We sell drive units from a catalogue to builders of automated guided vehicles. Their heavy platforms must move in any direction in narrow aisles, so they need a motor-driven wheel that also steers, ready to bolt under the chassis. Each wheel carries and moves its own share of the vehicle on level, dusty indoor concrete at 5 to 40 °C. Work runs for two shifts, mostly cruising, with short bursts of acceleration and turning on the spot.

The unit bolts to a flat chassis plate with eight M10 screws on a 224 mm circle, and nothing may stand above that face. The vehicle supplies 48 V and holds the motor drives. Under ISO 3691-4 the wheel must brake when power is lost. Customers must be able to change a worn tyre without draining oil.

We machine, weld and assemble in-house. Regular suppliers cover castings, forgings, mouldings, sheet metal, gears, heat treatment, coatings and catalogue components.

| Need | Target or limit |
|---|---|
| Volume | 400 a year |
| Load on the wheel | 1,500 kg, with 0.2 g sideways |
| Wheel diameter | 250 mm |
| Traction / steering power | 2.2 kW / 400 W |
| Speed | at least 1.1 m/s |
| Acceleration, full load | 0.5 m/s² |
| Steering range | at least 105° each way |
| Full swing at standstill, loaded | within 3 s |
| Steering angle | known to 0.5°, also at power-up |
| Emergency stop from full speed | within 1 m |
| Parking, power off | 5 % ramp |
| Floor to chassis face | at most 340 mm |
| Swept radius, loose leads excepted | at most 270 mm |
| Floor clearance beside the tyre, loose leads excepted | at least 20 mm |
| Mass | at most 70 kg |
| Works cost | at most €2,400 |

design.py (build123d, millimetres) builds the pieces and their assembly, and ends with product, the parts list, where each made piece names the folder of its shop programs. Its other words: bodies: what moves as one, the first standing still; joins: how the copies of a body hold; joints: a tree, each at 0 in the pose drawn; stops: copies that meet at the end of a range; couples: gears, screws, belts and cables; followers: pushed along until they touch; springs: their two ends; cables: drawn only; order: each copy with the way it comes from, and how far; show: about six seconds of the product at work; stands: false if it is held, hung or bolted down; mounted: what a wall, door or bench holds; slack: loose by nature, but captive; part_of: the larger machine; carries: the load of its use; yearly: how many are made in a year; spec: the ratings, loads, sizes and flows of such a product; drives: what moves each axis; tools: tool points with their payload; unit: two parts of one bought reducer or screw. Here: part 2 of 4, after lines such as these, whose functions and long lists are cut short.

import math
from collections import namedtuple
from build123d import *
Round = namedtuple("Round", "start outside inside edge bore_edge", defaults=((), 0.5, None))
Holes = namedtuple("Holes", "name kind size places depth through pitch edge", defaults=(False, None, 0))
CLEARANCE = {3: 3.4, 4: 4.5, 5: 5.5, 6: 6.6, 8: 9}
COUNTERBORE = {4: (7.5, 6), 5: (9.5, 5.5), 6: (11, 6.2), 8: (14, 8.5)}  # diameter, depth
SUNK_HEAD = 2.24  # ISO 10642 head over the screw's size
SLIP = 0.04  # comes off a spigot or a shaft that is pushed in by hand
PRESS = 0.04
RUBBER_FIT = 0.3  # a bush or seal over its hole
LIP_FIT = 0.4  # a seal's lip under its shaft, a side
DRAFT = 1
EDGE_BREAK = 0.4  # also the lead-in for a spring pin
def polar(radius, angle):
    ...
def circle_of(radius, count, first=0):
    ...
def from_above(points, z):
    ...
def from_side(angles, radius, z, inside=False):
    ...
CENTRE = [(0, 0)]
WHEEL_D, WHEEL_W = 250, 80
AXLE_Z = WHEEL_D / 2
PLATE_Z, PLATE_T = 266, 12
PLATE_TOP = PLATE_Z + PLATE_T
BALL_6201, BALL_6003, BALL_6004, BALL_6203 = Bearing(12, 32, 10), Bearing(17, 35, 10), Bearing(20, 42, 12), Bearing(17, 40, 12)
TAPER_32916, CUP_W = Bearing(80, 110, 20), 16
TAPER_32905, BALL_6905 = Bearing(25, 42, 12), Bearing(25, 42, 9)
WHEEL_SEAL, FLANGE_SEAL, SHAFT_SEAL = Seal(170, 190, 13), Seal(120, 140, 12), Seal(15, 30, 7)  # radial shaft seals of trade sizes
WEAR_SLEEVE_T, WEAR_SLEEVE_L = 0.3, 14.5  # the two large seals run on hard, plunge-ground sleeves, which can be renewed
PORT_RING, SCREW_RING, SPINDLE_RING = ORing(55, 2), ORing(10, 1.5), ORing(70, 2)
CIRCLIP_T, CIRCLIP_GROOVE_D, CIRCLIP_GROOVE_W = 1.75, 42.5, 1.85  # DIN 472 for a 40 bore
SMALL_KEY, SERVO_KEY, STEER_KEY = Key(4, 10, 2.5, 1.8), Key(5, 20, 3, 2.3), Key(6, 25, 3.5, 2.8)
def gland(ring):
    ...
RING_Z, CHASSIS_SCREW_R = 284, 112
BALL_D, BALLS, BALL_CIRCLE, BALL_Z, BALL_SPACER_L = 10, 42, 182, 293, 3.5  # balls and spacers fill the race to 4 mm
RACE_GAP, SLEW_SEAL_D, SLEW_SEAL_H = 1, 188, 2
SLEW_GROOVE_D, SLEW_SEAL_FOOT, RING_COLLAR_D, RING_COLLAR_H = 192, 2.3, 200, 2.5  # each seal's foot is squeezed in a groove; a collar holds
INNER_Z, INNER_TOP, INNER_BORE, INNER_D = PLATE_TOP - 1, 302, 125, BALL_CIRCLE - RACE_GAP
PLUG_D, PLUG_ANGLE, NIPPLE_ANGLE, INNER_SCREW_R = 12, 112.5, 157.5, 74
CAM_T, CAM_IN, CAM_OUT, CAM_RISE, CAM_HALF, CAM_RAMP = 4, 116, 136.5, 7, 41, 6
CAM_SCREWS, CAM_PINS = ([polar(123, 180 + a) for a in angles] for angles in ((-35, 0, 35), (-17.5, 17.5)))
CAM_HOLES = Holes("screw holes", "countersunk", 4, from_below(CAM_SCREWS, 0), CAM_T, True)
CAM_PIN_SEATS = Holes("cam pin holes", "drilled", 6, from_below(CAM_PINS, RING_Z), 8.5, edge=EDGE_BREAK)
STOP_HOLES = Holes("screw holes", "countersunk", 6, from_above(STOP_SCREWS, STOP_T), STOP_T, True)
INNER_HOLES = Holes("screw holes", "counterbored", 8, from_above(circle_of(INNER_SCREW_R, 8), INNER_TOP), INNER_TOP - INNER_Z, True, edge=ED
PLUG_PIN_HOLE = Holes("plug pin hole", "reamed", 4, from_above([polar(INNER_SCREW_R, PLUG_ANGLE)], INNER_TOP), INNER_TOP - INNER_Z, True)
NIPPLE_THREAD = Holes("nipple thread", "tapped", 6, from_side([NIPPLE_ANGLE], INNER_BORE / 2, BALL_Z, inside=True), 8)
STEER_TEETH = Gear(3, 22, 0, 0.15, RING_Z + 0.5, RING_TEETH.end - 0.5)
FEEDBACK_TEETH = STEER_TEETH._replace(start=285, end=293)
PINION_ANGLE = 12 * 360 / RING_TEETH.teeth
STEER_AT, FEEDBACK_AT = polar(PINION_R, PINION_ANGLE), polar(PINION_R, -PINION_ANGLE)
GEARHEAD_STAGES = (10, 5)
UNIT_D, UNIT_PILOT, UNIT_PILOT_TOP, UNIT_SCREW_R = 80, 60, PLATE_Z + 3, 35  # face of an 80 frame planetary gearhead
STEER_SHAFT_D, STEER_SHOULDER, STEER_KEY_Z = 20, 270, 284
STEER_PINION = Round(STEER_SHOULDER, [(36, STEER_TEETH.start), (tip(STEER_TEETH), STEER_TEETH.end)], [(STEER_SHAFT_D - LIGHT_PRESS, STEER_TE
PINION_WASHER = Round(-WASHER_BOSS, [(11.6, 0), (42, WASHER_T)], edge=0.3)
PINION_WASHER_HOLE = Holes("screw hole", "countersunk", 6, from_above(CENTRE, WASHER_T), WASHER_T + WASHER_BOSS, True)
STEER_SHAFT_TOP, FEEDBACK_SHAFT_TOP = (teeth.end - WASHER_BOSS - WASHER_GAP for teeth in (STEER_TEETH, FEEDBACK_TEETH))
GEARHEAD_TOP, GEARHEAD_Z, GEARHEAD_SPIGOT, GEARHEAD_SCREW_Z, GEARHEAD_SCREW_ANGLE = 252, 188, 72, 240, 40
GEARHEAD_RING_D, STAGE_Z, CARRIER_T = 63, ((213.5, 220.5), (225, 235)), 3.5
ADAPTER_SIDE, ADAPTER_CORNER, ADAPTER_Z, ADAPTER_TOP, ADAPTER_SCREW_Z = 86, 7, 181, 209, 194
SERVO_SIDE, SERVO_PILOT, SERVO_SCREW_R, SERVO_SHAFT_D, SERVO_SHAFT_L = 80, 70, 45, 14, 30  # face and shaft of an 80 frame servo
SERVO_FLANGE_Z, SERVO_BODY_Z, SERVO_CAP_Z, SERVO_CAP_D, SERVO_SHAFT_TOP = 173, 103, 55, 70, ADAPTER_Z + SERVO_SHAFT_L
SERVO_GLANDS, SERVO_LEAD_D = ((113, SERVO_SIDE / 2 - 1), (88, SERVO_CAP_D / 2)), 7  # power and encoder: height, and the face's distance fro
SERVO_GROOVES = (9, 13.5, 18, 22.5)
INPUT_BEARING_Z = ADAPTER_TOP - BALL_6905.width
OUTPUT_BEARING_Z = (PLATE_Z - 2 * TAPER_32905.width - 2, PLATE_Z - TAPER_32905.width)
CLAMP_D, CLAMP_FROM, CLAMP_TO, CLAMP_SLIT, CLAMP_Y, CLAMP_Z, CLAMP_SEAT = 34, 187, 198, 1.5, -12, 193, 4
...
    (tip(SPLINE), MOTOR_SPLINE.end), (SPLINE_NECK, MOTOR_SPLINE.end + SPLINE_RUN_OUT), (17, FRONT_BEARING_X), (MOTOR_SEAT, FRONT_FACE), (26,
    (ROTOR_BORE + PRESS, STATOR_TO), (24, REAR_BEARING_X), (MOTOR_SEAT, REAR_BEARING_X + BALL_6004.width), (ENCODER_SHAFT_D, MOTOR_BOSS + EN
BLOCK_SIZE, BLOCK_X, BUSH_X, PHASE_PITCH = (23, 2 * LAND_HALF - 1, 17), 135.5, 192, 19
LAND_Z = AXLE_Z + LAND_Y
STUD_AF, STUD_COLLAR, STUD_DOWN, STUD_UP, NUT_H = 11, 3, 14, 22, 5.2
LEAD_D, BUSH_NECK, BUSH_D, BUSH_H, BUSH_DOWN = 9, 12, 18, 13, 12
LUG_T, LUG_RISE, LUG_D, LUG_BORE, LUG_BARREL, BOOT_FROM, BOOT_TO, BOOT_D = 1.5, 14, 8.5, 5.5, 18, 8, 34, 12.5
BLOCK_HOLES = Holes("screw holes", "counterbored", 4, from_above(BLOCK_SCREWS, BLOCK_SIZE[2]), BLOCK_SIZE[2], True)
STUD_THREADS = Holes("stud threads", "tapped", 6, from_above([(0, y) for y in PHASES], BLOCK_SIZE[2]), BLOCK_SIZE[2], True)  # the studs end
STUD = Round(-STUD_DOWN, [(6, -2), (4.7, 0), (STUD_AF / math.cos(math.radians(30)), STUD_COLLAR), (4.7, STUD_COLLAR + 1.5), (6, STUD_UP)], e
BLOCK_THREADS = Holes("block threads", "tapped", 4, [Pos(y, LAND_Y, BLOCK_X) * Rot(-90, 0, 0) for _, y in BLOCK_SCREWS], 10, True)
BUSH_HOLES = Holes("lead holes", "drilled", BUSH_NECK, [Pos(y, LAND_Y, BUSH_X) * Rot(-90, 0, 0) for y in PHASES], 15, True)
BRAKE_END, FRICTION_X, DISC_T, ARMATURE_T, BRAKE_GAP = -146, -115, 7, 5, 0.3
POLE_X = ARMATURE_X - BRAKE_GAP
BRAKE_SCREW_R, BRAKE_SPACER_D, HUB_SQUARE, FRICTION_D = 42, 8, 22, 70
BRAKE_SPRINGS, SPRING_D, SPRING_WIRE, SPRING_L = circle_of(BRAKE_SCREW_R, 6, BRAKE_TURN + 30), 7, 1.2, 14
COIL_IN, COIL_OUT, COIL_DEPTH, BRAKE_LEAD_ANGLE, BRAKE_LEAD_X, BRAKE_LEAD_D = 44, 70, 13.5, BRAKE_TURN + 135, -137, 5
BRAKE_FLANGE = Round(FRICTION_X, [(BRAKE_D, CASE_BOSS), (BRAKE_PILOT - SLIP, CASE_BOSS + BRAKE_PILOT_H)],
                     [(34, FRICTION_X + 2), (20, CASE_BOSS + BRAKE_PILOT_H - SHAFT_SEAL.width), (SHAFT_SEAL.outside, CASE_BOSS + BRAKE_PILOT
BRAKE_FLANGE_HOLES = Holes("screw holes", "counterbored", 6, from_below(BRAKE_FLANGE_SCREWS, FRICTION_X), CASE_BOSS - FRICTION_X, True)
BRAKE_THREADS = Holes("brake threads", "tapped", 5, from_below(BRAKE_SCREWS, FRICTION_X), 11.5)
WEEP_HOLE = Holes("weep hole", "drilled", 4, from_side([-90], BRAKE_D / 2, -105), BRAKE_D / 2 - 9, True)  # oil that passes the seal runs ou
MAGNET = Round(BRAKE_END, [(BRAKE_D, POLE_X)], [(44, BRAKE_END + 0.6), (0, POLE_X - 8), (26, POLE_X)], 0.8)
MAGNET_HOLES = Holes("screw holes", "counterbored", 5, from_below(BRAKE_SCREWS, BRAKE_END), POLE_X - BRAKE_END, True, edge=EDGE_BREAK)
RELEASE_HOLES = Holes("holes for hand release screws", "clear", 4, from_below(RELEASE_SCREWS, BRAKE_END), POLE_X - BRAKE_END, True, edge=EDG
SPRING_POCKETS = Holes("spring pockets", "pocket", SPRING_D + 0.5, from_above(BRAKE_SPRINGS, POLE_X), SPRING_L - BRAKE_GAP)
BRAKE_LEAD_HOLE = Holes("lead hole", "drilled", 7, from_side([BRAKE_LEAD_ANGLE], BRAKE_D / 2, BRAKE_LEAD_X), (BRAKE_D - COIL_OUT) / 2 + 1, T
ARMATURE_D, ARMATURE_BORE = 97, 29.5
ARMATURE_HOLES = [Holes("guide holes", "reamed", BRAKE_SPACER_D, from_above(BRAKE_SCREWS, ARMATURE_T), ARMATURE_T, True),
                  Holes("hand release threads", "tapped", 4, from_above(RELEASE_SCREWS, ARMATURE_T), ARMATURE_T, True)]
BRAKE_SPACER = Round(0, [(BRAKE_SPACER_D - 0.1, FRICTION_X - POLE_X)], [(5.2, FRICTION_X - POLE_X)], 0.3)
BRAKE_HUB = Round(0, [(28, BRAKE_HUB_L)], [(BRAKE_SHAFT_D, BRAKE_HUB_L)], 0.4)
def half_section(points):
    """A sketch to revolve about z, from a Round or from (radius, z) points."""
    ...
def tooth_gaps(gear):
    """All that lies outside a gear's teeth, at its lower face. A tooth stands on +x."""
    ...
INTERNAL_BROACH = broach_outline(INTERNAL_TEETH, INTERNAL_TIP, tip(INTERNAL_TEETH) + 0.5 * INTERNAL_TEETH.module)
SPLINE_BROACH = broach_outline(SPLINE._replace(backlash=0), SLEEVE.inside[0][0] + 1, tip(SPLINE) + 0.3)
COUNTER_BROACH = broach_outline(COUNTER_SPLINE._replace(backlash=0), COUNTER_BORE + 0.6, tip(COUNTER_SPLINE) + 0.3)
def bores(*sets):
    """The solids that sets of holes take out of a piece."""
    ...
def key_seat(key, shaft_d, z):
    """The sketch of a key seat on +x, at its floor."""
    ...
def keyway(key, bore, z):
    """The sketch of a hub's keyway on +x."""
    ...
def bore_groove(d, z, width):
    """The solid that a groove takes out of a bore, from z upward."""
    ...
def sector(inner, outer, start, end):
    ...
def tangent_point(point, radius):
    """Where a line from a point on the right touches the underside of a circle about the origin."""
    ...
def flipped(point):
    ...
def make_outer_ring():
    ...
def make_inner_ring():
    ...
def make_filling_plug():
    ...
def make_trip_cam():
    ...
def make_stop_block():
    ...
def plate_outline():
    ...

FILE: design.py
def switch_recesses(inset=0):
    with BuildSketch() as sketch:
        with Locations(*[Rot(0, 0, side * SWITCH_ANGLE) * Pos(SWITCH_R, 0) * Pos(*SWITCH_RECESS_AT) for side in (1, -1)]):
            RectangleRounded(SWITCH_RECESS[0] - 2 * inset, SWITCH_RECESS[1] - 2 * inset, 4.5)
    return sketch.sketch


def dowel_slot():
    with BuildSketch() as sketch:
        with Locations(DOWEL_SLOT_AT):
            SlotOverall(DOWEL_SLOT_L, DOWEL_SLOT_W, rotation=90)
    return sketch.sketch


def make_top_plate():
    with BuildPart() as plate:
        extrude(Pos(0, 0, PLATE_Z) * plate_outline(), PLATE_T, dir=(0, 0, 1))
        extrude(Pos(0, 0, PLATE_Z) * dowel_slot(), PLATE_T, dir=(0, 0, 1), mode=Mode.SUBTRACT)
        under, *_, over = plate.faces().sort_by(Axis.Z)
        chamfer(under.edges() + over.outer_wire().edges(), EDGE_BREAK)
        extrude(Pos(0, 0, SWITCH_FLOOR) * switch_recesses(), SWITCH_SUNK, dir=(0, 0, 1), mode=Mode.SUBTRACT)
        for holes in (*PLATE_TOP_HOLES, PAD_HOLES, UNIT_HOLES, UNIT_PILOTS, CLIP_THREADS, HARNESS_THREADS):
            add(bores(holes), mode=Mode.SUBTRACT)
        chamfer([e for e in plate.edges().filter_by(GeomType.CIRCLE) if abs(2 * e.radius - PLATE_BORE) < 0.01 and e.center().Z > SWITCH_FLOOR], EDGE_BREAK)
    return plate.part


# ---- Steering drive and feedback

def pinion(blank, teeth, key):
    with BuildPart() as gear:
        revolve(half_section(blank), Axis.Z)
        extrude(tooth_gaps(teeth), teeth.end - teeth.start, dir=(0, 0, 1), mode=Mode.SUBTRACT)
        extrude(keyway(key, blank.inside[0][0], blank.start), blank.inside[0][1] - blank.start, mode=Mode.SUBTRACT)
    return gear.part


def make_steering_pinion():
    return pinion(STEER_PINION, STEER_TEETH, STEER_KEY)


def make_feedback_pinion():
    return pinion(FEEDBACK_PINION, FEEDBACK_TEETH, SMALL_KEY)


def perforated_disc(d, thickness, hole_d, points=CENTRE, bore=0):
    with BuildPart() as disc:
        with BuildSketch():
            Circle(d / 2)
            with Locations(*points):
                Circle(hole_d / 2, mode=Mode.SUBTRACT)
            if bore:
                Circle(bore / 2, mode=Mode.SUBTRACT)
        extrude(amount=thickness)
    return disc.part


def make_pinion_washer():
    return turned(PINION_WASHER, PINION_WASHER_HOLE)


def make_feedback_housing():
    with BuildPart() as housing:
        revolve(half_section(FEEDBACK_HOUSING), Axis.Z)
        add(bores(FEEDBACK_THREADS, SENSOR_THREADS, SENSOR_COVER_THREADS, SENSOR_LEAD_HOLE), mode=Mode.SUBTRACT)
    return housing.part


def make_feedback_shaft():
    with BuildPart() as shaft:
        revolve(half_section(FEEDBACK_SHAFT), Axis.Z)
        extrude(key_seat(SMALL_KEY, BALL_6201.bore, FEEDBACK_KEY_Z), SMALL_KEY.width, mode=Mode.SUBTRACT)
        add(bores(FEEDBACK_END_THREAD), mode=Mode.SUBTRACT)
    return shaft.part


def make_sensor_cover():
    return perforated_disc(SENSOR_COVER_D, SENSOR_COVER_T, CLEARANCE[3], SENSOR_COVER_SCREWS, STUB_D + 1)


def switch_cover_outline(extra=0):
    """The cover's flat top as far as its bend, and extra beyond it."""
    (width, length), (x, y) = SWITCH_COVER_SIZE, SWITCH_COVER_AT
    with BuildSketch() as sketch:
        with Locations((x, y - length / 2)):
            Rectangle(width, length - SWITCH_COVER_BEND - SWITCH_COVER_T + extra, align=(Align.CENTER, Align.MIN))
        fillet(sketch.vertices().group_by(Axis.Y)[0], 2)
        with Locations(*SWITCH_SCREWS):
            Circle(CLEARANCE[3] / 2, mode=Mode.SUBTRACT)
    return sketch.sketch


def make_switch_cover():
    with BuildPart() as cover:
        extrude(switch_cover_outline(), SWITCH_COVER_T)
        end = cover.faces().sort_by(Axis.Y)[-1]
        revolve(end, Axis((0, end.center().Y, -SWITCH_COVER_BEND), (-1, 0, 0)), 90)
        extrude(cover.faces().sort_by(Axis.Z)[0], SWITCH_COVER_LEG - SWITCH_COVER_BEND)
    return cover.part


def make_right_switch_cover():
    with BuildPart() as cover:
        add(make_switch_cover())
        mirror(about=Plane.XZ, mode=Mode.REPLACE)
    return cover.part


# ---- Gear case

def case_outline(foot):
    """The leg's outline at the parting, with stock on top. Toward the wheel it widens to a foot for the carrier's screws."""
    top, corner = (CASE_HALF, CASE_TOP + STOCK + 2), (CASE_HALF, CASE_FOOT - FOOT_R if foot else CASE_WAIST)
    touch = tangent_point(corner, CASE_BOTTOM_R)
    with BuildSketch(Plane.XY.offset(CASE_PARTING)) as sketch:
        with BuildLine():
            Polyline(touch, corner, top, flipped(top), flipped(corner), flipped(touch))
            ThreePointArc(flipped(touch), (0, -CASE_BOTTOM_R), touch)
        make_face()
        fillet([v for v in sketch.vertices() if abs(v.Y - corner[1]) < 0.01], FOOT_R if foot else 40)
    return sketch.sketch


def chamber():
    """The cored slot that takes the counter gear from above, with a sump under the input pinion."""
    floor = Vector(0, SUMP_FLOOR + SUMP_FLOOR_R)
    lean = math.degrees(math.asin((SUMP_R - SUMP_FLOOR_R) / floor.Y))
    with BuildPart() as slot:
        with BuildSketch(Plane.XY.offset(CHAMBER_OUT)) as sketch:
            with BuildLine():
                upper, lower = ([at + polar(r, a) for a in (lean, 180 - lean)] for at, r in ((Vector(), SUMP_R), (floor, SUMP_FLOOR_R)))
                ThreePointArc(upper[0], (0, SUMP_R), upper[1])
                ThreePointArc(lower[0], (0, SUMP_FLOOR), lower[1])
                for a, b in zip(upper, lower):
                    Line(a, b)
            make_face()
            with Locations((0, COUNTER_Y)):
                Circle(CHAMBER_R)
                Rectangle(2 * CHAMBER_R, CASE_TOP, align=(Align.CENTER, Align.MIN))
            fillet([v for v in sketch.vertices() if 0 < v.Y < SUMP_R and abs(v.X) > 1], 10)
        extrude(amount=CHAMBER_W)
        fillet([e for e in slot.edges().filter_by(Plane.XY) if e.center().Y < COUNTER_Y + CASE_TOP - 1], CASE_FILLET)
    return slot.part


def boss_outline():
    """The raised boss that takes the brake and the inspection cover."""
    with BuildSketch() as sketch:
        Circle(BRAKE_D / 2 - 1.5)
        Polygon((BOSS_FOOT_R + 2, 0), (BOSS_R, BOSS_Y), (-BOSS_R, BOSS_Y), (-BOSS_FOOT_R - 2, 0), align=None)
        with Locations((0, BOSS_Y)):
            Circle(BOSS_R)
    return sketch.sketch


def cheek_recess():
    """The recess over the boss, which leaves a cheek on each side."""
    with BuildPart() as recess:
        with BuildSketch(Plane.XY.offset(CASE_PARTING)):
            with Locations((0, CHEEK_ROOF)):
                RectangleRounded(2 * CHEEK_IN, CHEEK_ROOF, CASE_FILLET, align=(Align.CENTER, Align.MAX))
        extrude(amount=CASE_PARTING - CHEEK_END, dir=(0, 0, -1), taper=-DRAFT)
        split(bisect_by=Plane.XY.offset(CASE_OUT), keep=Keep.BOTTOM)
        fillet(edges_at(recess, CASE_OUT), CASE_FILLET)
    return recess.part


def edges_at(builder, level):
    return [e for e in builder.edges() if all(abs((e @ t).Z - level) < 0.01 for t in (0, 0.5, 1))]


def case_casting():
    """The outside of the gear case as it is cast, with stock on the pad, the boss and the carrier's seat."""
    top = CASE_TOP + STOCK + 2
    with BuildPart() as casting:
        extrude(case_outline(False), CASE_PARTING - CASE_OUT, dir=(0, 0, -1), taper=DRAFT)
        with BuildSketch(Plane.XY.offset(CASE_PARTING)) as cheeks:
            with Locations((0, top)):
                Rectangle(2 * CASE_HALF, top - CHEEK_UNDER, align=(Align.CENTER, Align.MAX))
        extrude(amount=CASE_PARTING - CHEEK_END, dir=(0, 0, -1), taper=DRAFT)
        fillet([e for e in edges_at(casting, CASE_OUT) if e.center().Y > CHEEK_UNDER], LEG_FILLET)
        fillet([e for e in edges_at(casting, CASE_OUT) if e.center().Y < CHEEK_UNDER - LEG_FILLET], CASE_FILLET)
        add(cheek_recess(), mode=Mode.SUBTRACT)
        extrude(case_outline(True), CASE_IN - CASE_PARTING, dir=(0, 0, 1), taper=DRAFT)
        with BuildSketch(Plane.XY.offset(CASE_PARTING)) as pad:
            with Locations((0, top)):
                Rectangle(2 * CASE_HALF, top - PAD_UNDER, align=(Align.CENTER, Align.MAX))
            Circle(PAD_ARCH_R, mode=Mode.SUBTRACT)
        extrude(amount=PAD_END - CASE_PARTING, taper=DRAFT)
        with BuildSketch(Plane.XY.offset(CASE_BOSS - STOCK)):
            add(boss_outline())
        extrude(amount=CASE_OUT - CASE_BOSS + STOCK + 1, taper=-2)
        with BuildSketch(Plane.XY.offset(CASE_IN)):
            add(case_outline(True).moved(Pos(0, 0, -CASE_PARTING)))
            offset(amount=-1)
            Circle(DISC_D / 2, mode=Mode.INTERSECT)
        extrude(amount=STOCK, taper=2 * DRAFT)
        boss_top = BOSS_Y + BOSS_R + 1
        for level, reach, low, high, radius in ((CASE_OUT, BOSS_FOOT_R + 1, CASE_WAIST, boss_top, CASE_FILLET), (CASE_IN, CASE_HALF, PAD_UNDER, top, LEG_FILLET)):
            fillet([e for e in edges_at(casting, level) if abs((e @ 0.5).X) < reach and low < (e @ 0.5).Y < high], radius)
    return casting.part


def lid_outline(play=0):
    with BuildSketch() as sketch:
        RectangleRounded(LID_SIZE[0] - 2 * play, LID_SIZE[1] - 2 * play, LID_R)
    return sketch.sketch


LID_PLACE = on_pad([(0, CASE_PARTING)])[0]


def make_gear_case():
    with BuildPart() as case:
        add(case_casting())
        add(chamber(), mode=Mode.SUBTRACT)
        split(bisect_by=Plane.XZ.offset(-CASE_TOP))
        with Locations((0, 0, CASE_IN)):
            Cylinder(DISC_D / 2 + 1, 2 * STOCK, align=(Align.CENTER, Align.CENTER, Align.MIN), mode=Mode.SUBTRACT)
        with Locations((0, 0, CASE_BOSS)):
            Cylinder(BOSS_Y + BOSS_R + 1, 2 * STOCK, align=(Align.CENTER, Align.CENTER, Align.MAX), mode=Mode.SUBTRACT)
        extrude(LID_PLACE * lid_outline(), -LID_DEPTH, mode=Mode.SUBTRACT)
        for holes in (*CASE_INNER_HOLES, *CASE_OUTER_HOLES, *CASE_TOP_HOLES, BREATHER_HOLE, FILLER_SEAT, FILLER_THREAD, FILLER_HOLE):
            add(bores(holes), mode=Mode.SUBTRACT)
        add(Pos(0, COUNTER_Y) * bore_groove(CIRCLIP_GROOVE_D, CIRCLIP_X, CIRCLIP_GROOVE_W), mode=Mode.SUBTRACT)
    return case.part


def make_case_lid():
    with BuildPart() as lid:
        extrude(lid_outline(0.4), LID_T)
    return lid.part


def make_lid_gasket():
    with BuildPart() as gasket:
        with BuildSketch():
            add(lid_outline(0.4))
            RectangleRounded(2 * CHAMBER_R, CHAMBER_W, 2, mode=Mode.SUBTRACT)
        extrude(amount=GASKET_T)
    return gasket.part


def make_inspection_cover():
    return perforated_disc(COVER_D, COVER_T, CLEARANCE[4], COVER_SCREWS)


def make_cover_gasket():
    with BuildPart() as gasket:
        add(perforated_disc(COVER_D, COVER_GASKET_T, CLEARANCE[4], COVER_SCREWS))
        for y, d in ((COUNTER_Y, WINDOW_D), (SIGHT_Y, SIGHT_D)):
            with Locations((0, y - COVER_Y, COVER_GASKET_T)):
                Hole(d / 2)
    return gasket.part


def turned(body, *holes):
    """A piece that is turned and then drilled."""
    with BuildPart() as piece:
        revolve(half_section(body), Axis.Z)
        for one in holes:
            add(bores(one), mode=Mode.SUBTRACT)
    return piece.part


def disc_step():
    with BuildSketch() as sketch:
        with BuildLine(mode=Mode.PRIVATE):
            way = CenterArc((0, 0), DISC_PAD_R + DISC_STEP_W / 2, DISC_STEP_FROM, DISC_STEP_ARC)
        SlotArc(way, DISC_STEP_W)
    return sketch.sketch


def make_hub_carrier():
    with BuildPart() as carrier:
        add(turned(CARRIER, CARRIER_HOLES, FLANGE_THREADS, SPINDLE_GROOVE, *CARRIER_BACK_HOLES, OIL_OUTLET))
        extrude(Pos(0, 0, CASE_IN) * disc_step(), DISC_STEP, dir=(0, 0, 1), mode=Mode.SUBTRACT)
    return carrier.part


# ---- Traction gearing

def make_through_shaft():
    with BuildPart() as shaft:
        revolve(half_section(THROUGH_SHAFT), Axis.Z)
        for teeth in (INPUT_TEETH, SPLINE):
            extrude(tooth_gaps(teeth), teeth.end - teeth.start, dir=(0, 0, 1), mode=Mode.SUBTRACT)
        extrude(key_seat(SMALL_KEY, BRAKE_SHAFT_D, BRAKE_HUB_X + BRAKE_HUB_L / 2), SMALL_KEY.width, mode=Mode.SUBTRACT)
        add(bores(THROUGH_END_THREAD), mode=Mode.SUBTRACT)
    return shaft.part


def make_countershaft():
    with BuildPart() as shaft:
        revolve(half_section(COUNTERSHAFT), Axis.Z)
        for teeth in (OUTPUT_TEETH, COUNTER_SPLINE):
            extrude(tooth_gaps(teeth), teeth.end - teeth.start, dir=(0, 0, 1), mode=Mode.SUBTRACT)
        add(bores(COUNTER_END_THREAD), mode=Mode.SUBTRACT)
    return shaft.part


def make_counter_gear():
    with BuildPart() as gear:
        add(broached(COUNTER_GEAR, COUNTER_BROACH))
        extrude(tooth_gaps(COUNTER_TEETH), COUNTER_TEETH.end - COUNTER_TEETH.start, dir=(0, 0, 1), mode=Mode.SUBTRACT)
    return gear.part


def make_end_washer():
    with BuildPart() as washer:
        Cylinder(END_WASHER_D / 2, END_WASHER_T, align=(Align.CENTER, Align.CENTER, Align.MIN))
        add(bores(END_WASHER_HOLE), mode=Mode.SUBTRACT)
    return washer.part


def broached(body, outline, *holes):
    with BuildPart() as piece:
        add(turned(body, *holes))
        with BuildSketch(Plane.XY.offset(body.start)):
            Polygon(*outline, align=None)
        extrude(amount=body.outside[-1][1] - body.start, mode=Mode.SUBTRACT)
    return piece.part


def make_spline_sleeve():
    return broached(SLEEVE, SPLINE_BROACH)


def make_ring_gear():
    return broached(RING_GEAR, INTERNAL_BROACH, RING_GEAR_HOLES, RING_GEAR_PINS)


# ---- Wheel

def make_wheel_hub():
    return turned(HUB, *HUB_HOLES)

def make_tyre_rim():
    return turned(RIM, RIM_HOLES)


def make_tread():
    side, top = WHEEL_W / 2 - TREAD_TAPER, WHEEL_D / 2 - TREAD_CROWN
    with BuildPart() as tread:
        with BuildSketch(Plane.XZ) as section:
            Polygon((RIM_D / 2, -WHEEL_W / 2), (top, -side), (WHEEL_D / 2, 0), (top, side), (RIM_D / 2, WHEEL_W / 2), align=None)
            fillet(section.vertices().group_by(Axis.X)[1], TREAD_EDGE)
        revolve(axis=Axis.Z)
    return tread.part


# ---- Traction motor

def make_motor_flange():
    return turned(MOTOR_FLANGE, FLANGE_HOLES, TIE_THREADS)


def make_front_shield():
    return turned(FRONT_SHIELD)


def housing_outline():
    """The extrusion's outside: tapered fins all round, and a flat land on top for the terminals."""
    step, points = 360 / FINS, []
    root, crest = (math.degrees(width / d) for width, d in ((FIN_ROOT, SHELL_D), (FIN_TIP, MOTOR_D)))
    for angle in (90 + step * (k + 0.5) for k in range(FINS)):
        if angle < 180 or angle > 360:
            if abs(polar(SHELL_D / 2, angle)[0]) < LAND_HALF + FIN_ROOT:
                continue
        points += [polar(SHELL_D / 2, angle - root), polar(MOTOR_D / 2, angle - crest), polar(MOTOR_D / 2, angle + crest), polar(SHELL_D / 2, angle + root)]
    foot = math.sqrt((SHELL_D / 2) ** 2 - LAND_HALF ** 2)
    return points + [(LAND_HALF, foot), (LAND_HALF, LAND_Y), (-LAND_HALF, LAND_Y), (-LAND_HALF, foot)]


def make_motor_housing():
    with BuildPart() as housing:
        with BuildSketch(Plane.XY.offset(MOTOR_FROM)):
            Polygon(*housing_outline(), align=None)
        extrude(amount=MOTOR_TO - MOTOR_FROM)
        revolve(half_section(HOUSING), Axis.Z, mode=Mode.INTERSECT)
        add(bores(BLOCK_THREADS, BUSH_HOLES), mode=Mode.SUBTRACT)
    return housing.part


def shield_outline():
    with BuildSketch() as sketch:
        Circle(MOTOR_D / 2)
        with Locations(*TIE_POINTS):
            Circle(EAR_R)
        fillet([v for v in sketch.vertices() if abs(v.Y) > 1 and abs(math.hypot(v.X, v.Y) - MOTOR_D / 2) < 0.01], 12)
    return sketch.sketch


def make_rear_shield():
    with BuildPart() as shield:
        revolve(half_section(REAR_SHIELD), Axis.Z)
        extrude(shield_outline(), MOTOR_BOSS, mode=Mode.INTERSECT)
        chamfer([e for e in shield.edges().filter_by(Plane.XY) if math.hypot((e @ 0.5).X, (e @ 0.5).Y) > MOTOR_D / 2 - 1], EDGE_BREAK)
        add(bores(TIE_HOLES, CAP_THREADS, ENCODER_THREADS, THERMAL_HOLE), mode=Mode.SUBTRACT)
    return shield.part


def make_encoder_cap():
    return turned(CAP, CAP_HOLES, CAP_LEAD_HOLE)


def make_motor_shaft():
    with BuildPart() as shaft:
        revolve(half_section(MOTOR_SHAFT), Axis.Z)
        extrude(tooth_gaps(MOTOR_SPLINE), MOTOR_SPLINE.end - MOTOR_SPLINE.start, dir=(0, 0, 1), mode=Mode.SUBTRACT)
    return shaft.part


def make_terminal_block():
    with BuildPart() as block:
        Box(*BLOCK_SIZE, align=(Align.CENTER, Align.CENTER, Align.MIN))
        add(bores(BLOCK_HOLES, STUD_THREADS), mode=Mode.SUBTRACT)
    return block.part


def make_terminal_stud():
    with BuildPart() as stud:
        revolve(half_section(STUD), Axis.Z)
        with BuildSketch():
            RegularPolygon(STUD_AF / 2, 6, major_radius=False)
        extrude(amount=STUD_UP, both=True, mode=Mode.INTERSECT)
    return stud.part


# ---- Brake

def make_brake_flange():
    return turned(BRAKE_FLANGE, BRAKE_FLANGE_HOLES, BRAKE_THREADS, WEEP_HOLE)


def make_brake_magnet():
    with BuildPart() as magnet:
        revolve(half_section(MAGNET), Axis.Z)
        with BuildSketch(Plane.XY.offset(POLE_X)):
            Circle(COIL_OUT / 2)
            Circle(COIL_IN / 2, mode=Mode.SUBTRACT)
        extrude(amount=-COIL_DEPTH, mode=Mode.SUBTRACT)
        add(bores(MAGNET_HOLES, RELEASE_HOLES, SPRING_POCKETS, BRAKE_LEAD_HOLE), mode=Mode.SUBTRACT)
    return magnet.part


def make_brake_armature():
    with BuildPart() as armature:
        add(perforated_disc(ARMATURE_D, ARMATURE_T, ARMATURE_BORE))
        add(bores(*ARMATURE_HOLES), mode=Mode.SUBTRACT)
    return armature.part


def make_brake_hub():
    with BuildPart() as hub:
        revolve(half_section(BRAKE_HUB), Axis.Z)
        Box(HUB_SQUARE - 0.1, HUB_SQUARE - 0.1, 2 * BRAKE_HUB_L, mode=Mode.INTERSECT)
        extrude(keyway(SMALL_KEY, BRAKE_SHAFT_D, 0), BRAKE_HUB_L, mode=Mode.SUBTRACT)
    return hub.part


def make_brake_spacer():
    return turned(BRAKE_SPACER)


def make_brake_spring():
    return perforated_disc(SPRING_D, SPRING_L, SPRING_D - 2 * SPRING_WIRE)


# ---- Bought parts

def screw(head, size, length, key=0):
    """head: (radius, z) from the shank to the top. key: the hexagon socket's width."""
    point = min(0.12 * size, 0.6)
    with BuildPart() as part:
        revolve(half_section([(0, -length), (size / 2 - point, -length), (size / 2, point - length), *head, (0, head[-1][1])]), Axis.Z)
        with BuildSketch(Plane.XY.offset(head[-1][1])):
            RegularPolygon(key / 2, 6, major_radius=False)
        extrude(amount=-0.42 * size, mode=Mode.SUBTRACT)
    return part.part


def make_cap_screw(size, length):
    """ISO 4762"""
    r = {3: 5.5, 4: 7, 5: 8.5, 6: 10, 8: 13}[size] / 2
    return screw([(size / 2, 0), (r, 0), (r, 0.9 * size), (0.9 * r, size)], size, length, {3: 2.5, 4: 3, 5: 4, 6: 5, 8: 6}[size])


def make_button_screw(size, length):
    """ISO 7380"""
    r, h = {3: 5.7, 4: 7.6, 5: 9.5, 6: 10.5}[size] / 2, 0.55 * size
    return screw([(size / 2, 0), (r, 0), (r, 0.15 * h), (0.9 * r, 0.4 * h), (0.7 * r, 0.75 * h), (0.48 * r, h)], size, length, {3: 2, 4: 2.5, 5: 3, 6: 4}[size])


def make_sunk_screw(size, length):
    """ISO 10642"""
    r = SUNK_HEAD * size / 2
    return screw([(size / 2, size / 2 - r), (r, 0)], size, length, {4: 2.5, 6: 4, 8: 5}[size])


def make_nut():
    """ISO 4032 M6"""
    with BuildPart() as nut:
        revolve(half_section(Round(0, [(11.6, 5.2)], [(6, 5.2)], 0.6)), Axis.Z)
        with BuildSketch():
            RegularPolygon(5, 6, major_radius=False)
        extrude(amount=5.2, mode=Mode.INTERSECT)
    return nut.part


def make_dowel(d, length):
    return turned(Round(0, [(d, length)], edge=d / 10))


def make_spring_pin(d, length):
    """ISO 8752, as it sits in its hole."""
    wall, point = {4: (0.8, 0.3), 6: (1.2, 0.6)}[d]
    return turned(Round(0, [(d, length)], [(d - 2 * wall, length)], point, 0.3))


def make_key(key):
    """It lies on +x, with its floor at x = 0."""
    with BuildPart() as part:
        extrude(key_seat(key, 2 * key.sunk, 0), key.width)
    return part.part


def inner_ring_d(bearing):
    return bearing.bore + 0.32 * (bearing.outside - bearing.bore)


def make_bearing_inner(bearing):
    return perforated_disc(inner_ring_d(bearing), bearing.width, bearing.bore)


def make_bearing_outer(bearing):
    return turned(Round(0, [(bearing.outside, bearing.width)], [(inner_ring_d(bearing) + 0.5, bearing.width)], 0.3))


def make_whole_bearing(bearing):
    return turned(Round(0, [(bearing.outside, bearing.width)], [(bearing.bore + SLIP, bearing.width)], 0.3))


def make_circlip():
    """DIN 472, as it sits in its groove"""
    outer = CIRCLIP_GROOVE_D / 2
    with BuildPart() as clip:
        with BuildSketch():
            add(sector(outer - 3.9, outer, 20, 340))
            with Locations(polar(outer - 3, 20), polar(outer - 3, -20)):
                Circle(2.8)
                Circle(1.25, mode=Mode.SUBTRACT)
        extrude(amount=CIRCLIP_T, dir=(0, 0, 1))
    return clip.part


def revolved(points):
    with BuildPart() as part:
        revolve(half_section(points), Axis.Z)
    return part.part


CUP_RACE = ((53, TAPER_32916.width - CUP_W), (49, TAPER_32916.width))


def make_hub_cone():
    """Inner ring with its rollers; its back face is z = 0."""
    r = TAPER_32916.bore / 2
    return revolved([(r + 1, 0), (46.5, 0), (46.5, 3), *((a - 0.03, z) for a, z in CUP_RACE), (r, TAPER_32916.width), (r, 1)])


def make_hub_cup():
    return revolved([*CUP_RACE, *((TAPER_32916.outside / 2, z) for _, z in CUP_RACE[::-1])])


def make_lip_seal(seal):
    """Its open side, toward the oil, is z = 0."""
    r, out, w = seal.shaft / 2, (seal.outside + RUBBER_FIT) / 2, seal.width
    return revolved([(r - LIP_FIT, 1.5), (r + 1, 0.5), (r + 2.5, 0.5), (r + 2.5, w - 2), (out - 2, w - 2), (out - 2, 0), (out - 0.4, 0), (out, 0.8), (out, w), (r + 0.3, w), (r + 0.8, 3.5)])


def make_wear_sleeve(seal):
    return perforated_disc(seal.shaft + 2 * WEAR_SLEEVE_T, WEAR_SLEEVE_L, seal.shaft - PRESS)


def make_slewing_seal():
    """A lip profile, pressed into its groove and butt-bonded."""
    r, mouth, out, swell = INNER_D / 2, SLEW_SEAL_D / 2, SLEW_GROOVE_D / 2, (SLEW_SEAL_FOOT - SLEW_SEAL_H) / 2
    foot = [(mouth, 0), (mouth + 0.5, -swell), (out, 0), (out, SLEW_SEAL_H), (mouth + 0.5, SLEW_SEAL_H + swell), (mouth, SLEW_SEAL_H)]
    return revolved([(r - LIP_FIT, 0.6), (r + 1, 0), *foot, (r + 1.5, SLEW_SEAL_H), (r - LIP_FIT, 1.2)])


def make_o_ring(ring):
    with BuildPart() as part:
        Torus((ring.bore + ring.cord) / 2, ring.cord / 2)
    return part.part


def make_ball():
    with BuildPart() as ball:
        Sphere(BALL_D / 2)
    return ball.part


def make_ball_spacer():
    with BuildPart() as spacer:
        Cylinder(0.45 * BALL_D, BALL_SPACER_L, rotation=(90, 0, 0))
    return spacer.part


def make_grease_nipple():
    """DIN 71412 A, M6"""
    with BuildPart() as nipple:
        revolve(half_section([(0.75, -5.5), (3, -5.5), (3, 0), (4, 0), (4, 3), (2, 3.5), (2, 4.5), (3.2, 6), (3.2, 7.5), (2, 9), (0.75, 9)]), Axis.Z)
        with BuildSketch():
            RegularPolygon(3.5, 6, major_radius=False)
        extrude(amount=10, both=True, mode=Mode.INTERSECT)
    return nipple.part


def make_oil_plug():
    """DIN 908 M12 x 1.5"""
    return screw([(6, 0), (8.5, 0), (8.5, 3)], 12, 12, 6)


def make_breather():
    with BuildPart() as breather:
        revolve(half_section(Round(-8, [(8, 0), (11, 11)], [(3, 8), (0, 11)])), Axis.Z)
        with BuildSketch():
            RegularPolygon(6, 6, major_radius=False)
        extrude(amount=4)
    return breather.part


# The gearhead is bought closed and greased, with its adapter and clamping hub for this servo, and its shaft to length.
# Its output runs in two 32905 tapered roller bearings: the pinion's peak puts 17 kN on the upper one, which bears 21. Its teeth aren't drawn
def make_gearhead_flange():
    return turned(Round(STAGE_Z[1][1], [(GEARHEAD_SPIGOT - SLIP, GEARHEAD_TOP), (UNIT_D, PLATE_Z), (UNIT_PILOT - SLIP, UNIT_PILOT_TOP)],
                        [(54, OUTPUT_BEARING_Z[0]), (TAPER_32905.outside, PLATE_Z), (TAPER_32905.bore + 1, UNIT_PILOT_TOP)]), *GEARHEAD_THREADS)


def make_gearhead_ring():
    return turned(Round(GEARHEAD_Z, [(UNIT_D, GEARHEAD_TOP)], [(GEARHEAD_SPIGOT, ADAPTER_TOP + 0.5), (GEARHEAD_RING_D, STAGE_Z[1][1] - 0.5), (GEARHEAD_SPIGOT, GEARHEAD_TOP)], 0.3),
                  RING_SCREW_HOLES, CLAMP_ACCESS)


def make_gearhead_adapter():
    with BuildPart() as adapter:
        revolve(half_section(ADAPTER), Axis.Z)
        with BuildSketch() as square:
            Rectangle(ADAPTER_SIDE, ADAPTER_SIDE)
            chamfer(square.vertices(), ADAPTER_CORNER)
        extrude(amount=ADAPTER_TOP, mode=Mode.INTERSECT)
        add(bores(SERVO_THREADS, ADAPTER_THREADS, CLAMP_ACCESS), mode=Mode.SUBTRACT)
    return adapter.part


def make_blanking_plug():
    return turned(Round(-9, [(CLAMP_ACCESS.size + RUBBER_FIT, -3)]))


def sun_d(stage):
    return GEARHEAD_RING_D / (GEARHEAD_STAGES[stage] - 1)


def planet_points(stage):
    return circle_of((GEARHEAD_RING_D + sun_d(stage)) / 4, 3)


def make_gearhead_planet(stage):
    return perforated_disc((GEARHEAD_RING_D - sun_d(stage)) / 2 - 0.2, STAGE_Z[stage][1] - STAGE_Z[stage][0], 8)


def planet_carrier(stage, steps):
    """A carrier plate with its three pins, and the sun or shaft on top of it."""
    low, high = STAGE_Z[stage]
    with BuildPart() as carrier:
        revolve(half_section(Round(high + 0.5, [(50, high + 0.5 + CARRIER_T), *steps])), Axis.Z)
        with BuildSketch(Plane.XY.offset(low)):
            with Locations(*planet_points(stage)):
                Circle(4)
        extrude(amount=high - low + 1)
    return carrier.part


def make_gearhead_carrier():
    return planet_carrier(0, [(sun_d(1), STAGE_Z[1][1])])


STEER_END_THREAD = Holes("end thread", "tapped", 6, from_above(CENTRE, STEER_SHAFT_TOP), 12)


def make_gearhead_output():
    with BuildPart() as shaft:
        add(planet_carrier(1, [(30, OUTPUT_BEARING_Z[0] - 0.05), (TAPER_32905.bore, STEER_SHOULDER), (STEER_SHAFT_D, STEER_SHAFT_TOP)]))
        extrude(key_seat(STEER_KEY, STEER_SHAFT_D, STEER_KEY_Z), STEER_KEY.width, mode=Mode.SUBTRACT)
        add(bores(STEER_END_THREAD), mode=Mode.SUBTRACT)
    return shaft.part


def make_gearhead_sun():
    with BuildPart() as sun:
        revolve(half_section(Round(CLAMP_FROM, [(CLAMP_D, CLAMP_TO), (BALL_6905.bore, ADAPTER_TOP + 0.05), (29, STAGE_Z[0][0] - 0.5), (sun_d(0), STAGE_Z[0][1])],
                                   [(SERVO_SHAFT_D, SERVO_SHAFT_TOP + 0.5), (0, STAGE_Z[0][1])])), Axis.Z)
        extrude(keyway(SERVO_KEY, SERVO_SHAFT_D, ADAPTER_Z), SERVO_SHAFT_L, mode=Mode.SUBTRACT)
        Box(CLAMP_SLIT, CLAMP_D, INPUT_BEARING_Z, align=(Align.CENTER, Align.MAX, Align.MIN), mode=Mode.SUBTRACT)
        for holes in (CLAMP_ACCESS._replace(through=False), CLAMP_HOLE, CLAMP_THREAD):
            add(bores(holes), mode=Mode.SUBTRACT)
    return sun.part


SERVO_ROTOR = Round(SERVO_CAP_Z + 20, [(10, SERVO_BODY_Z + 8), (40, SERVO_FLANGE_Z - 8), (17, ADAPTER_Z + 3), (SERVO_SHAFT_D, SERVO_SHAFT_TOP)])


def make_servo_case():
    with BuildPart() as case:
        with BuildSketch(Plane.XY.offset(SERVO_BODY_Z)) as body:
            RectangleRounded(SERVO_SIDE - 2, SERVO_SIDE - 2, 4)
            with Locations(*circle_of(SERVO_SCREW_R + 4, 4, 45)):
                Circle(9.5, mode=Mode.SUBTRACT)
            with PolarLocations(SERVO_SIDE / 2 - 1, 4):
                with Locations(*[(0, side * y) for y in SERVO_GROOVES for side in (1, -1)]):
                    Rectangle(6, 2.2, mode=Mode.SUBTRACT)
        extrude(amount=SERVO_FLANGE_Z - SERVO_BODY_Z)
        with BuildSketch(Plane.XY.offset(SERVO_FLANGE_Z)):
            RectangleRounded(SERVO_SIDE, SERVO_SIDE, 6)
            with Locations(*circle_of(SERVO_SCREW_R, 4, 45)):
                Circle(CLEARANCE[5] / 2, mode=Mode.SUBTRACT)
        extrude(amount=ADAPTER_Z - SERVO_FLANGE_Z)
        revolve(half_section(Round(SERVO_CAP_Z, [(SERVO_CAP_D, SERVO_BODY_Z + 1)], edge=2)), Axis.Z)
        for z, reach in SERVO_GLANDS:
            add(from_side([-90], reach - 3, z)[0] * turned(Round(0, [(14, 11)], [(0, 6), (SERVO_LEAD_D + 0.2, 11)], 1)))
        revolve(half_section(Round(SERVO_FLANGE_Z, [(SERVO_PILOT - SLIP, ADAPTER_Z + 3)])), Axis.Z)
        revolve(half_section(Round(SERVO_ROTOR.start - 0.1, [(10.1, SERVO_BODY_Z + 7.9), (41, SERVO_FLANGE_Z - 7.9), (17.1, ADAPTER_Z + 4)], edge=0)), Axis.Z, mode=Mode.SUBTRACT)
    return case.part


def make_servo_rotor():
    with BuildPart() as rotor:
        revolve(half_section(SERVO_ROTOR), Axis.Z)
        extrude(key_seat(SERVO_KEY, SERVO_SHAFT_D, SERVO_SHAFT_TOP - SERVO_KEY.length / 2 - 2), SERVO_KEY.width)
    return rotor.part


SET_SCREW_L = 4


def set_screw_thread(height, shaft_d):
    return Holes("set screw thread", "tapped", 3, from_side([-90], shaft_d / 2 + SET_SCREW_L, height / 2), SET_SCREW_L, True)


def make_set_screw():
    """ISO 4026 M3"""
    return screw([(1.5, 0)], 3, SET_SCREW_L, 1.5)


def encoder_body(d, height, shaft_d, screw_r):
    """A hollow-shaft encoder on a two-eared tether, which lies on z = 0. A hole in its side lets the key reach the hub's set screw."""
    with BuildPart() as body:
        with BuildSketch():
            SlotCenterToCenter(2 * screw_r, 7)
            with Locations(*circle_of(screw_r, 2)):
                Circle(CLEARANCE[3] / 2, mode=Mode.SUBTRACT)
        extrude(amount=1.5)
        Cylinder(d / 2, height, align=(Align.CENTER, Align.CENTER, Align.MIN))
        Cylinder(shaft_d / 2 + SET_SCREW_L + 0.55, 2 * height, mode=Mode.SUBTRACT)
        add(bores(Holes("key hole", "drilled", 4, from_side([-90], d / 2, height / 2), d / 2)), mode=Mode.SUBTRACT)
    return body.part


def encoder_hub(height, shaft_d):
    return turned(Round(0, [(shaft_d + 2 * SET_SCREW_L + 1, height)], [(shaft_d + SLIP, height)], 0.3), set_screw_thread(height, shaft_d))


def make_switch_body():
    with BuildPart() as body:
        with BuildSketch():
            RectangleRounded(*SWITCH_SIZE[:2], 1.5)
            with Locations(*SWITCH_SCREWS):
                Circle(1.6, mode=Mode.SUBTRACT)
        extrude(amount=SWITCH_SIZE[2] / 2, both=True)
        with Locations(*[(LEVER_PIVOT[0] + 0.5, LEVER_PIVOT[1], side * (LEVER_W / 2 + 0.85)) for side in (1, -1)]):
            Box(4, 4, 1.5)
        with Locations(LEVER_PIVOT):
            Cylinder(0.6, LEVER_W + 1)
        with Locations(*SPADES):
            Box(*SPADE)
    return body.part


def make_switch_lever():
    with BuildPart() as lever:
        with BuildSketch():
            for a, b in ((LEVER_PIVOT, LEVER_END), (LEVER_END, ROLLER_AT)):
                SlotCenterPoint((Vector(a) + Vector(b)) / 2, a, 0.6)
            for at, r in ((LEVER_PIVOT, 1.2), (ROLLER_AT, ROLLER_D / 2)):
                with Locations(at):
                    Circle(r)
            with Locations(LEVER_PIVOT):
                Circle(0.64, mode=Mode.SUBTRACT)
        extrude(amount=LEVER_W / 2, both=True)
    return lever.part


def make_switch_plug():
    with BuildPart() as plug:
        with Locations((SWITCH_SIZE[0] / 2 + 2.5, 1)):
            Box(5, 20, 7)
        fillet(plug.edges().filter_by(Axis.Y), 1.5)
        with Locations(*SPADES):
            Box(SPADE[0], SPADE[1] - 1.5 * PRESS, SPADE[2], mode=Mode.SUBTRACT)
    return plug.part


SLOT_R, SLOT_D = 45, 7.5


def make_stator_core():
    with BuildPart() as core:
        revolve(half_section(Round(STATOR_FROM, [(STATOR_D, STATOR_TO)], [(STATOR_BORE, STATOR_TO)])), Axis.Z)
        with PolarLocations(SLOT_R, SLOTS):
            Cylinder(SLOT_D / 2, 2 * MOTOR_TO, mode=Mode.SUBTRACT)
    return core.part


def make_stator_winding():
    with BuildPart() as winding:
        for start in (STATOR_FROM - WINDING_HEAD, STATOR_TO):
            revolve(half_section(Round(start, [(STATOR_D - 10, start + WINDING_HEAD)], [(STATOR_BORE + 2, start + WINDING_HEAD)], 2.5)), Axis.Z)
        with BuildSketch(Plane.XY.offset(STATOR_FROM)):
            with PolarLocations(SLOT_R, SLOTS):
                Circle(SLOT_D / 2 - 0.05)
        extrude(amount=STATOR_TO - STATOR_FROM)
    return winding.part


def make_cage_rotor():
    d, ring = STATOR_BORE - 2 * AIR_GAP, 9
    return turned(Round(STATOR_FROM - ring, [(d - 3, STATOR_FROM), (d, STATOR_TO), (d - 3, STATOR_TO + ring)], [(56, STATOR_FROM), (ROTOR_BORE, STATOR_TO), (56, STATOR_TO + ring)]))


def make_lead_bush():
    return turned(Round(-BUSH_DOWN, [(BUSH_NECK + RUBBER_FIT, 0), (BUSH_D, 4), (BUSH_D - 3, 7), (BUSH_D - 1, 10), (BUSH_D - 4, BUSH_H)], [(LEAD_D + 0.2, BUSH_H)], 0.8))


LUG_BEND = Pos(8, 0, LUG_D / 2) * Rot(0, 90 - LUG_RISE, 0)  # z runs along the barrel


def make_cable_lug():
    with BuildPart() as lug:
        with BuildSketch():
            with Locations((4, 0)):
                SlotOverall(20, 12)
            Circle(3.2, mode=Mode.SUBTRACT)
        extrude(amount=LUG_T)
        add(LUG_BEND * turned(Round(0, [(LUG_D, LUG_BARREL)], [(0, 5), (LUG_BORE, LUG_BARREL)])))
    return lug.part


def make_lug_boot():
    """Shrunk onto the barrel and the lead."""
    return turned(Round(BOOT_FROM, [(LUG_D + 2.5, LUG_BARREL - 2), (BOOT_D, BOOT_TO)], [(0.94 * LUG_D, LUG_BARREL), (LEAD_D + 0.2, BOOT_TO)], 0.4))


def make_brake_coil():
    return turned(Round(POLE_X - COIL_DEPTH, [(COIL_OUT - 0.2, POLE_X - 0.5)], [(COIL_IN + 0.2, POLE_X - 0.5)]))


def make_friction_disc():
    with BuildPart() as disc:
        with BuildSketch():
            Circle(FRICTION_D / 2)
            RectangleRounded(HUB_SQUARE, HUB_SQUARE, 2, mode=Mode.SUBTRACT)
        extrude(amount=DISC_T)
        with BuildSketch(Plane.XY, Plane.XY.offset(DISC_T)):
            Circle(24)
        extrude(amount=1, both=True, mode=Mode.SUBTRACT)
    return disc.part


def make_dust_band():
    """Stretched over the magnet and the flange, with a bead at each edge."""
    start, end, bead = POLE_X - 1.7, FRICTION_X + 2, 2.5
    return turned(Round(start, [(BRAKE_D + 5, start + bead), (BRAKE_D + 3, end - bead), (BRAKE_D + 5, end)], [(0.979 * BRAKE_D, end)], 0.6))


def make_signal_grommet():
    return turned(Round(-7, [(SIGNAL_BUSH_D + RUBBER_FIT, 0), (SIGNAL_BUSH_D + 0.9, 5)], [(SIGNAL_LEAD_D + 0.1, 5)], 0.2))


def make_brake_grommet():
    return turned(Round(-6, [(BRAKE_LEAD_HOLE.size + RUBBER_FIT, 0), (10, 5)], [(BRAKE_LEAD_D + 0.2, 5)], 0.4))


PLUG_L, TIE_BORE, HARNESS_TIE_BORE, SWITCH_LEAD_D, MARKER_L = 56, 19, BOOT_D + SIGNAL_LEAD_D, 2.5, 12


def make_round_plug():
    """The lead enters at z = 0; the coupling nut and the pins' well are at the far end."""
    with BuildPart() as plug:
        revolve(half_section(Round(0, [(15, 6), (19, 18), (21, 38), (26, PLUG_L - 4), (20, PLUG_L)], [(11, 12), (0, PLUG_L - 9), (16, PLUG_L)], 1)), Axis.Z)
        with BuildSketch(Plane.XY.offset(8)):
            RegularPolygon(10, 6, major_radius=False)
            Circle(6, mode=Mode.SUBTRACT)
        extrude(amount=8)
        with Locations((0, 0, PLUG_L - 11)):
            with PolarLocations(13.5, 10):
                Box(3, 3, 16, mode=Mode.SUBTRACT)
    return plug.part


def make_latching_plug():
    """The lead enters at z = 0; the latch is on +y and the pins' well at the far end."""
    with BuildPart() as plug:
        for z, size in ((0, (12, 12)), (12, (18, 13)), (38, (18, 13))):
            with BuildSketch(Plane.XY.offset(z)):
                RectangleRounded(*size, 2)
        loft(ruled=True)
        with Locations((0, 7, 26)):
            Box(6, 3, 16)
        Cylinder(SERVO_LEAD_D / 2 + 0.1, 24, mode=Mode.SUBTRACT)
        with Locations((0, 0, 38)):
            Box(15, 10, 14, mode=Mode.SUBTRACT)
    return plug.part


def make_cable_tie(bore):
    with BuildPart() as tie:
        Cylinder(bore / 2 + 1.1, 3.6)
        with Locations((bore / 2 + 2, 0)):
            Box(4, 5, 5)
        Cylinder(bore / 2, 6, mode=Mode.SUBTRACT)
    return tie.part


def make_cable_clip():
    """Its tabs lie on z = 0 round the screw; its loop runs along y."""
    loop = (CLIP_REACH, CLIP_BORE / 2 + CLIP_T)
    with BuildPart() as clip:
        with BuildSketch(Plane.XZ):
            with Locations((CLIP_REACH, 0)):
                Rectangle(CLIP_REACH + CLIP_W / 2, 2 * CLIP_T, align=(Align.MAX, Align.MIN))
            with Locations(loop):
                Circle(CLIP_BORE / 2 + CLIP_T)
                Circle(CLIP_BORE / 2, mode=Mode.SUBTRACT)
        extrude(amount=CLIP_W / 2, both=True)
        Cylinder(CLEARANCE[4] / 2, 6 * CLIP_T, mode=Mode.SUBTRACT)
    return clip.part


def make_marker_sleeve():
    return perforated_disc(SWITCH_LEAD_D + 1.5, MARKER_L, SWITCH_LEAD_D + 0.1)


# ---- Places

def up(z):
    return Pos(0, 0, z)


AXLE = Location(Plane((0, 0, AXLE_Z), (0, 1, 0), (1, 0, 0)))
OVER = Rot(180, 0, 0)
COUNTER_TURN = 90 + 180 / COUNTER_TEETH.teeth  # a gap of the counter gear faces a tooth of the input pinion
ROTOR = AXLE * Rot(0, 0, 90)
COUNTER = AXLE * Pos(0, COUNTER_Y) * Rot(0, 0, COUNTER_TURN)
WHEEL = AXLE * Rot(0, 0, 90 + (COUNTER_TURN - 90) * OUTPUT_TEETH.teeth / INTERNAL_TEETH.teeth)
GEARHEAD = Pos(*STEER_AT) * Rot(0, 0, PINION_ANGLE)
STEER = GEARHEAD * Rot(0, 0, 180 / STEER_TEETH.teeth)
SENSOR = Pos(*FEEDBACK_AT)
FEEDBACK = SENSOR * Rot(0, 0, 180 / FEEDBACK_TEETH.teeth - PINION_ANGLE)
ANGLE_SENSOR = SENSOR * up(SENSOR_TOP) * Rot(0, 0, SENSOR_LEAD_ANGLE + 90) * OVER
ENCODER_SET, SENSOR_SET = set_screw_thread(ENCODER_H, ENCODER_SHAFT_D), set_screw_thread(SENSOR_H, STUB_D)
SET_SCREWS = [AXLE * up(MOTOR_BOSS) * ENCODER_SET.places[0], ANGLE_SENSOR * SENSOR_SET.places[0]]
BLOCK = Pos(BLOCK_X, 0, LAND_Z)
STUDS = [BLOCK * place for place in STUD_THREADS.places]
LUGS = [place * Pos(0, 0, STUD_COLLAR) for place in STUDS]
BRAKE_GROMMET = AXLE * BRAKE_LEAD_HOLE.places[0]
SENSOR_OUTLET = SENSOR * SENSOR_LEAD_HOLE.places[0]
CAP_OUTLET = AXLE * CAP_LEAD_HOLE.places[0]
OIL_PLUGS = [AXLE * holes.places[0] for holes in (DRAIN_THREAD, FILLER_THREAD)]
CLAMP_SCREW = GEARHEAD * CLAMP_HOLE.places[0]

SWITCH_OUTLETS = [place * Pos(SWITCH_SIZE[0] / 2 + 2.5, -9) * Rot(90, 0, 0) for place in SWITCHES]
# Balls and spacers in turn, by their angle from the filling plug. The last ball, at the plug, has room to slip in between its spacers.
LAST_STEP = 4.5
RACE_ANGLES = [0, *((k - BALLS) * (180 - LAST_STEP) / (BALLS - 1) % 360 - 180 for k in range(1, 2 * BALLS))]


def seats(holes):
    """Where the screws of a set of holes bear."""
    return [place * up(-COUNTERBORE[holes.size][1] if holes.kind == "counterbored" else 0) for place in holes.places]


def in_gland(ring, places):
    return [place * up(-gland(ring) / 2) for place in places]


def key_place(key, shaft_d, z):
    return Pos(shaft_d / 2 - key.sunk, 0, z)


def pointing(origin, way):
    return Location(Plane(origin, z_dir=way))


BRAKE_TIE = pointing((-143, -110, 110), (0.2, 0.15, 1))
HARNESS_TIE = LUGS[2] * LUG_BEND * Pos(0, SIGNAL_LEAD_D / 2, BOOT_TO - 3) * Rot(0, 0, 90)  # it binds the encoder's lead to the yellow boot
MARKERS = [[outlet * up(3), pointing((165, side * 31, 271), (0, -side * 0.35, -1))] for outlet, side in zip(SWITCH_OUTLETS, (1, -1))]
SIGNAL_TIE = pointing((176, 112, 110), (0, 0, 1))
SERVO_TIE = pointing((235, 103, 106), (-0.3, -0.1, 1))
SIGNAL_PLUG = pointing((189, 116, 90), (0.6, 0.1, -1))
SERVO_PLUGS = [pointing((266, 115, 75), (0.5, 0.35, -1)), pointing((250, 132, 58), (0.15, 0.1, -1))]

if __name__ == "__main__":
    ball, ball_spacer, slewing_seal = make_ball(), make_ball_spacer(), make_slewing_seal()
    m3x8, m8x20, button_m4 = make_cap_screw(3, 8), make_cap_screw(8, 20), make_button_screw(4, 10)
    sunk_m4, sunk_m6, short_sunk_m6 = make_sunk_screw(4, 10), make_sunk_screw(6, 16), make_sunk_screw(6, 12)
    dowel, small_key, shaft_seal = make_dowel(8, 18), make_key(SMALL_KEY), make_lip_seal(SHAFT_SEAL)
    pinion_washer, nut = make_pinion_washer(), make_nut()
    input_bearings = [ROTOR * up(x) for x in (INPUT_BEARING_X, INNER_BEARING_X)]
    motor_bearings = [ROTOR * up(x) for x in (FRONT_BEARING_X, REAR_BEARING_X)]
    hub_bearings = [AXLE * up(CONE_X), AXLE * up(OUTER_CONE_X) * OVER]
    feedback_bearings = [FEEDBACK * up(FEEDBACK_BEARING_Z + k * BALL_6201.width) for k in range(2)]
    covers = [Rot(0, 0, side * SWITCH_ANGLE) * Pos(SWITCH_R, 0, SWITCH_FLOOR + SWITCH_SIZE[2]) for side in (1, -1)]
    assembly = Compound(children=[
        Location() * make_outer_ring(),  # Outer ring-1
        up(RING_Z - CAM_T) * make_trip_cam(),  # Trip cam-1
        *[up(RING_Z - CAM_T) * place * sunk_m4 for place in seats(CAM_HOLES)],  # Cam screw
        *[Pos(*at, RING_Z - CAM_T) * make_spring_pin(CAM_PIN_SEATS.size, 12) for at in CAM_PINS],  # Cam dowel
        *[place * slewing_seal for place in (up(INNER_TOP - SLEW_SEAL_H), up(RING_Z + SLEW_SEAL_H) * OVER)],  # Slewing seal
        Location() * make_inner_ring(),  # Inner ring-1
        *[Rot(0, 0, PLUG_ANGLE + a) * Pos(BALL_CIRCLE / 2, 0, BALL_Z) * ball for a in RACE_ANGLES[0::2]],  # Ball
        *[Rot(0, 0, PLUG_ANGLE + a) * Pos(BALL_CIRCLE / 2, 0, BALL_Z) * ball_spacer for a in RACE_ANGLES[1::2]],  # Ball spacer
        Rot(0, 0, PLUG_ANGLE) * Location(Plane((0, 0, BALL_Z), (0, 1, 0), (1, 0, 0))) * make_filling_plug(),  # Filling plug-1
        PLUG_PIN_HOLE.places[0] * up(-21) * make_spring_pin(PLUG_PIN_HOLE.size, 20),  # Plug pin-1
        NIPPLE_THREAD.places[0] * up(0.15) * make_grease_nipple(),  # Grease nipple-1
        *[place * make_cap_screw(8, 25) for place in seats(INNER_HOLES)],  # Ring screw
        Location() * make_top_plate(),  # Top plate-1
        *[place * make_sunk_screw(8, 25) for place in seats(PAD_HOLES)],  # Plate screw
        *[AXLE * place * up(-9.5) * dowel for place in on_pad(PAD_DOWELS)],  # Plate dowel
        up(PLATE_TOP) * make_stop_block(),  # Stop block-1
        *[up(PLATE_TOP) * place * sunk_m6 for place in seats(STOP_HOLES)],  # Stop screw

        AXLE * make_gear_case(),  # Gear case-1
        AXLE * LID_PLACE * up(-LID_DEPTH) * make_lid_gasket(),  # Lid gasket-1
        AXLE * LID_PLACE * up(-LID_T) * make_case_lid(),  # Case lid-1
        AXLE * Pos(0, COVER_Y, CASE_BOSS - COVER_GASKET_T) * make_cover_gasket(),  # Cover gasket-1
        AXLE * Pos(0, COVER_Y, CASE_BOSS - COVER_OUT) * make_inspection_cover(),  # Inspection cover-1
        *[AXLE * place * up(COVER_OUT) * button_m4 for place in CASE_OUTER_HOLES[-1].places],  # Cover screw
        AXLE * BREATHER_HOLE.places[0] * make_breather(),  # Breather-1
        AXLE * make_hub_carrier(),  # Hub carrier-1
        AXLE * up(CARRIER.outside[1][1]) * make_wear_sleeve(WHEEL_SEAL),  # Carrier sleeve-1
        AXLE * Pos(*CARRIER_DOWEL[0], CASE_IN - 9.5) * dowel,  # Carrier dowel-1
        *[AXLE * place * m8x20 for place in seats(CARRIER_HOLES)],  # Carrier screw
        *[AXLE * place * make_o_ring(PORT_RING) for place in in_gland(PORT_RING, CARRIER_GROOVES.places + BRAKE_GROOVE.places)],  # Port O-ring
        *[AXLE * place * make_o_ring(SCREW_RING) for place in in_gland(SCREW_RING, SCREW_RING_SEATS.places)],  # Screw O-ring
        *[place * perforated_disc(PLUG_WASHER_D, PLUG_WASHER_T, DRAIN_THREAD.size + 0.2) for place in OIL_PLUGS],  # Plug washer
        *[place * up(PLUG_WASHER_T) * make_oil_plug() for place in OIL_PLUGS],  # Oil plug
        ROTOR * make_through_shaft(),  # Through shaft-1
        *[place * make_bearing_inner(BALL_6003) for place in input_bearings],  # Input bearing inner
        *[place * make_bearing_outer(BALL_6003) for place in input_bearings],  # Input bearing outer
        *[place * shaft_seal for place in (AXLE * up(SHAFT_SEAL_X), AXLE * up(CASE_BOSS + BRAKE_PILOT_H) * OVER)],  # Shaft seal
        ROTOR * make_spline_sleeve(),  # Spline sleeve-1
        COUNTER * make_countershaft(),  # Countershaft-1
        COUNTER * make_counter_gear(),  # Counter gear-1
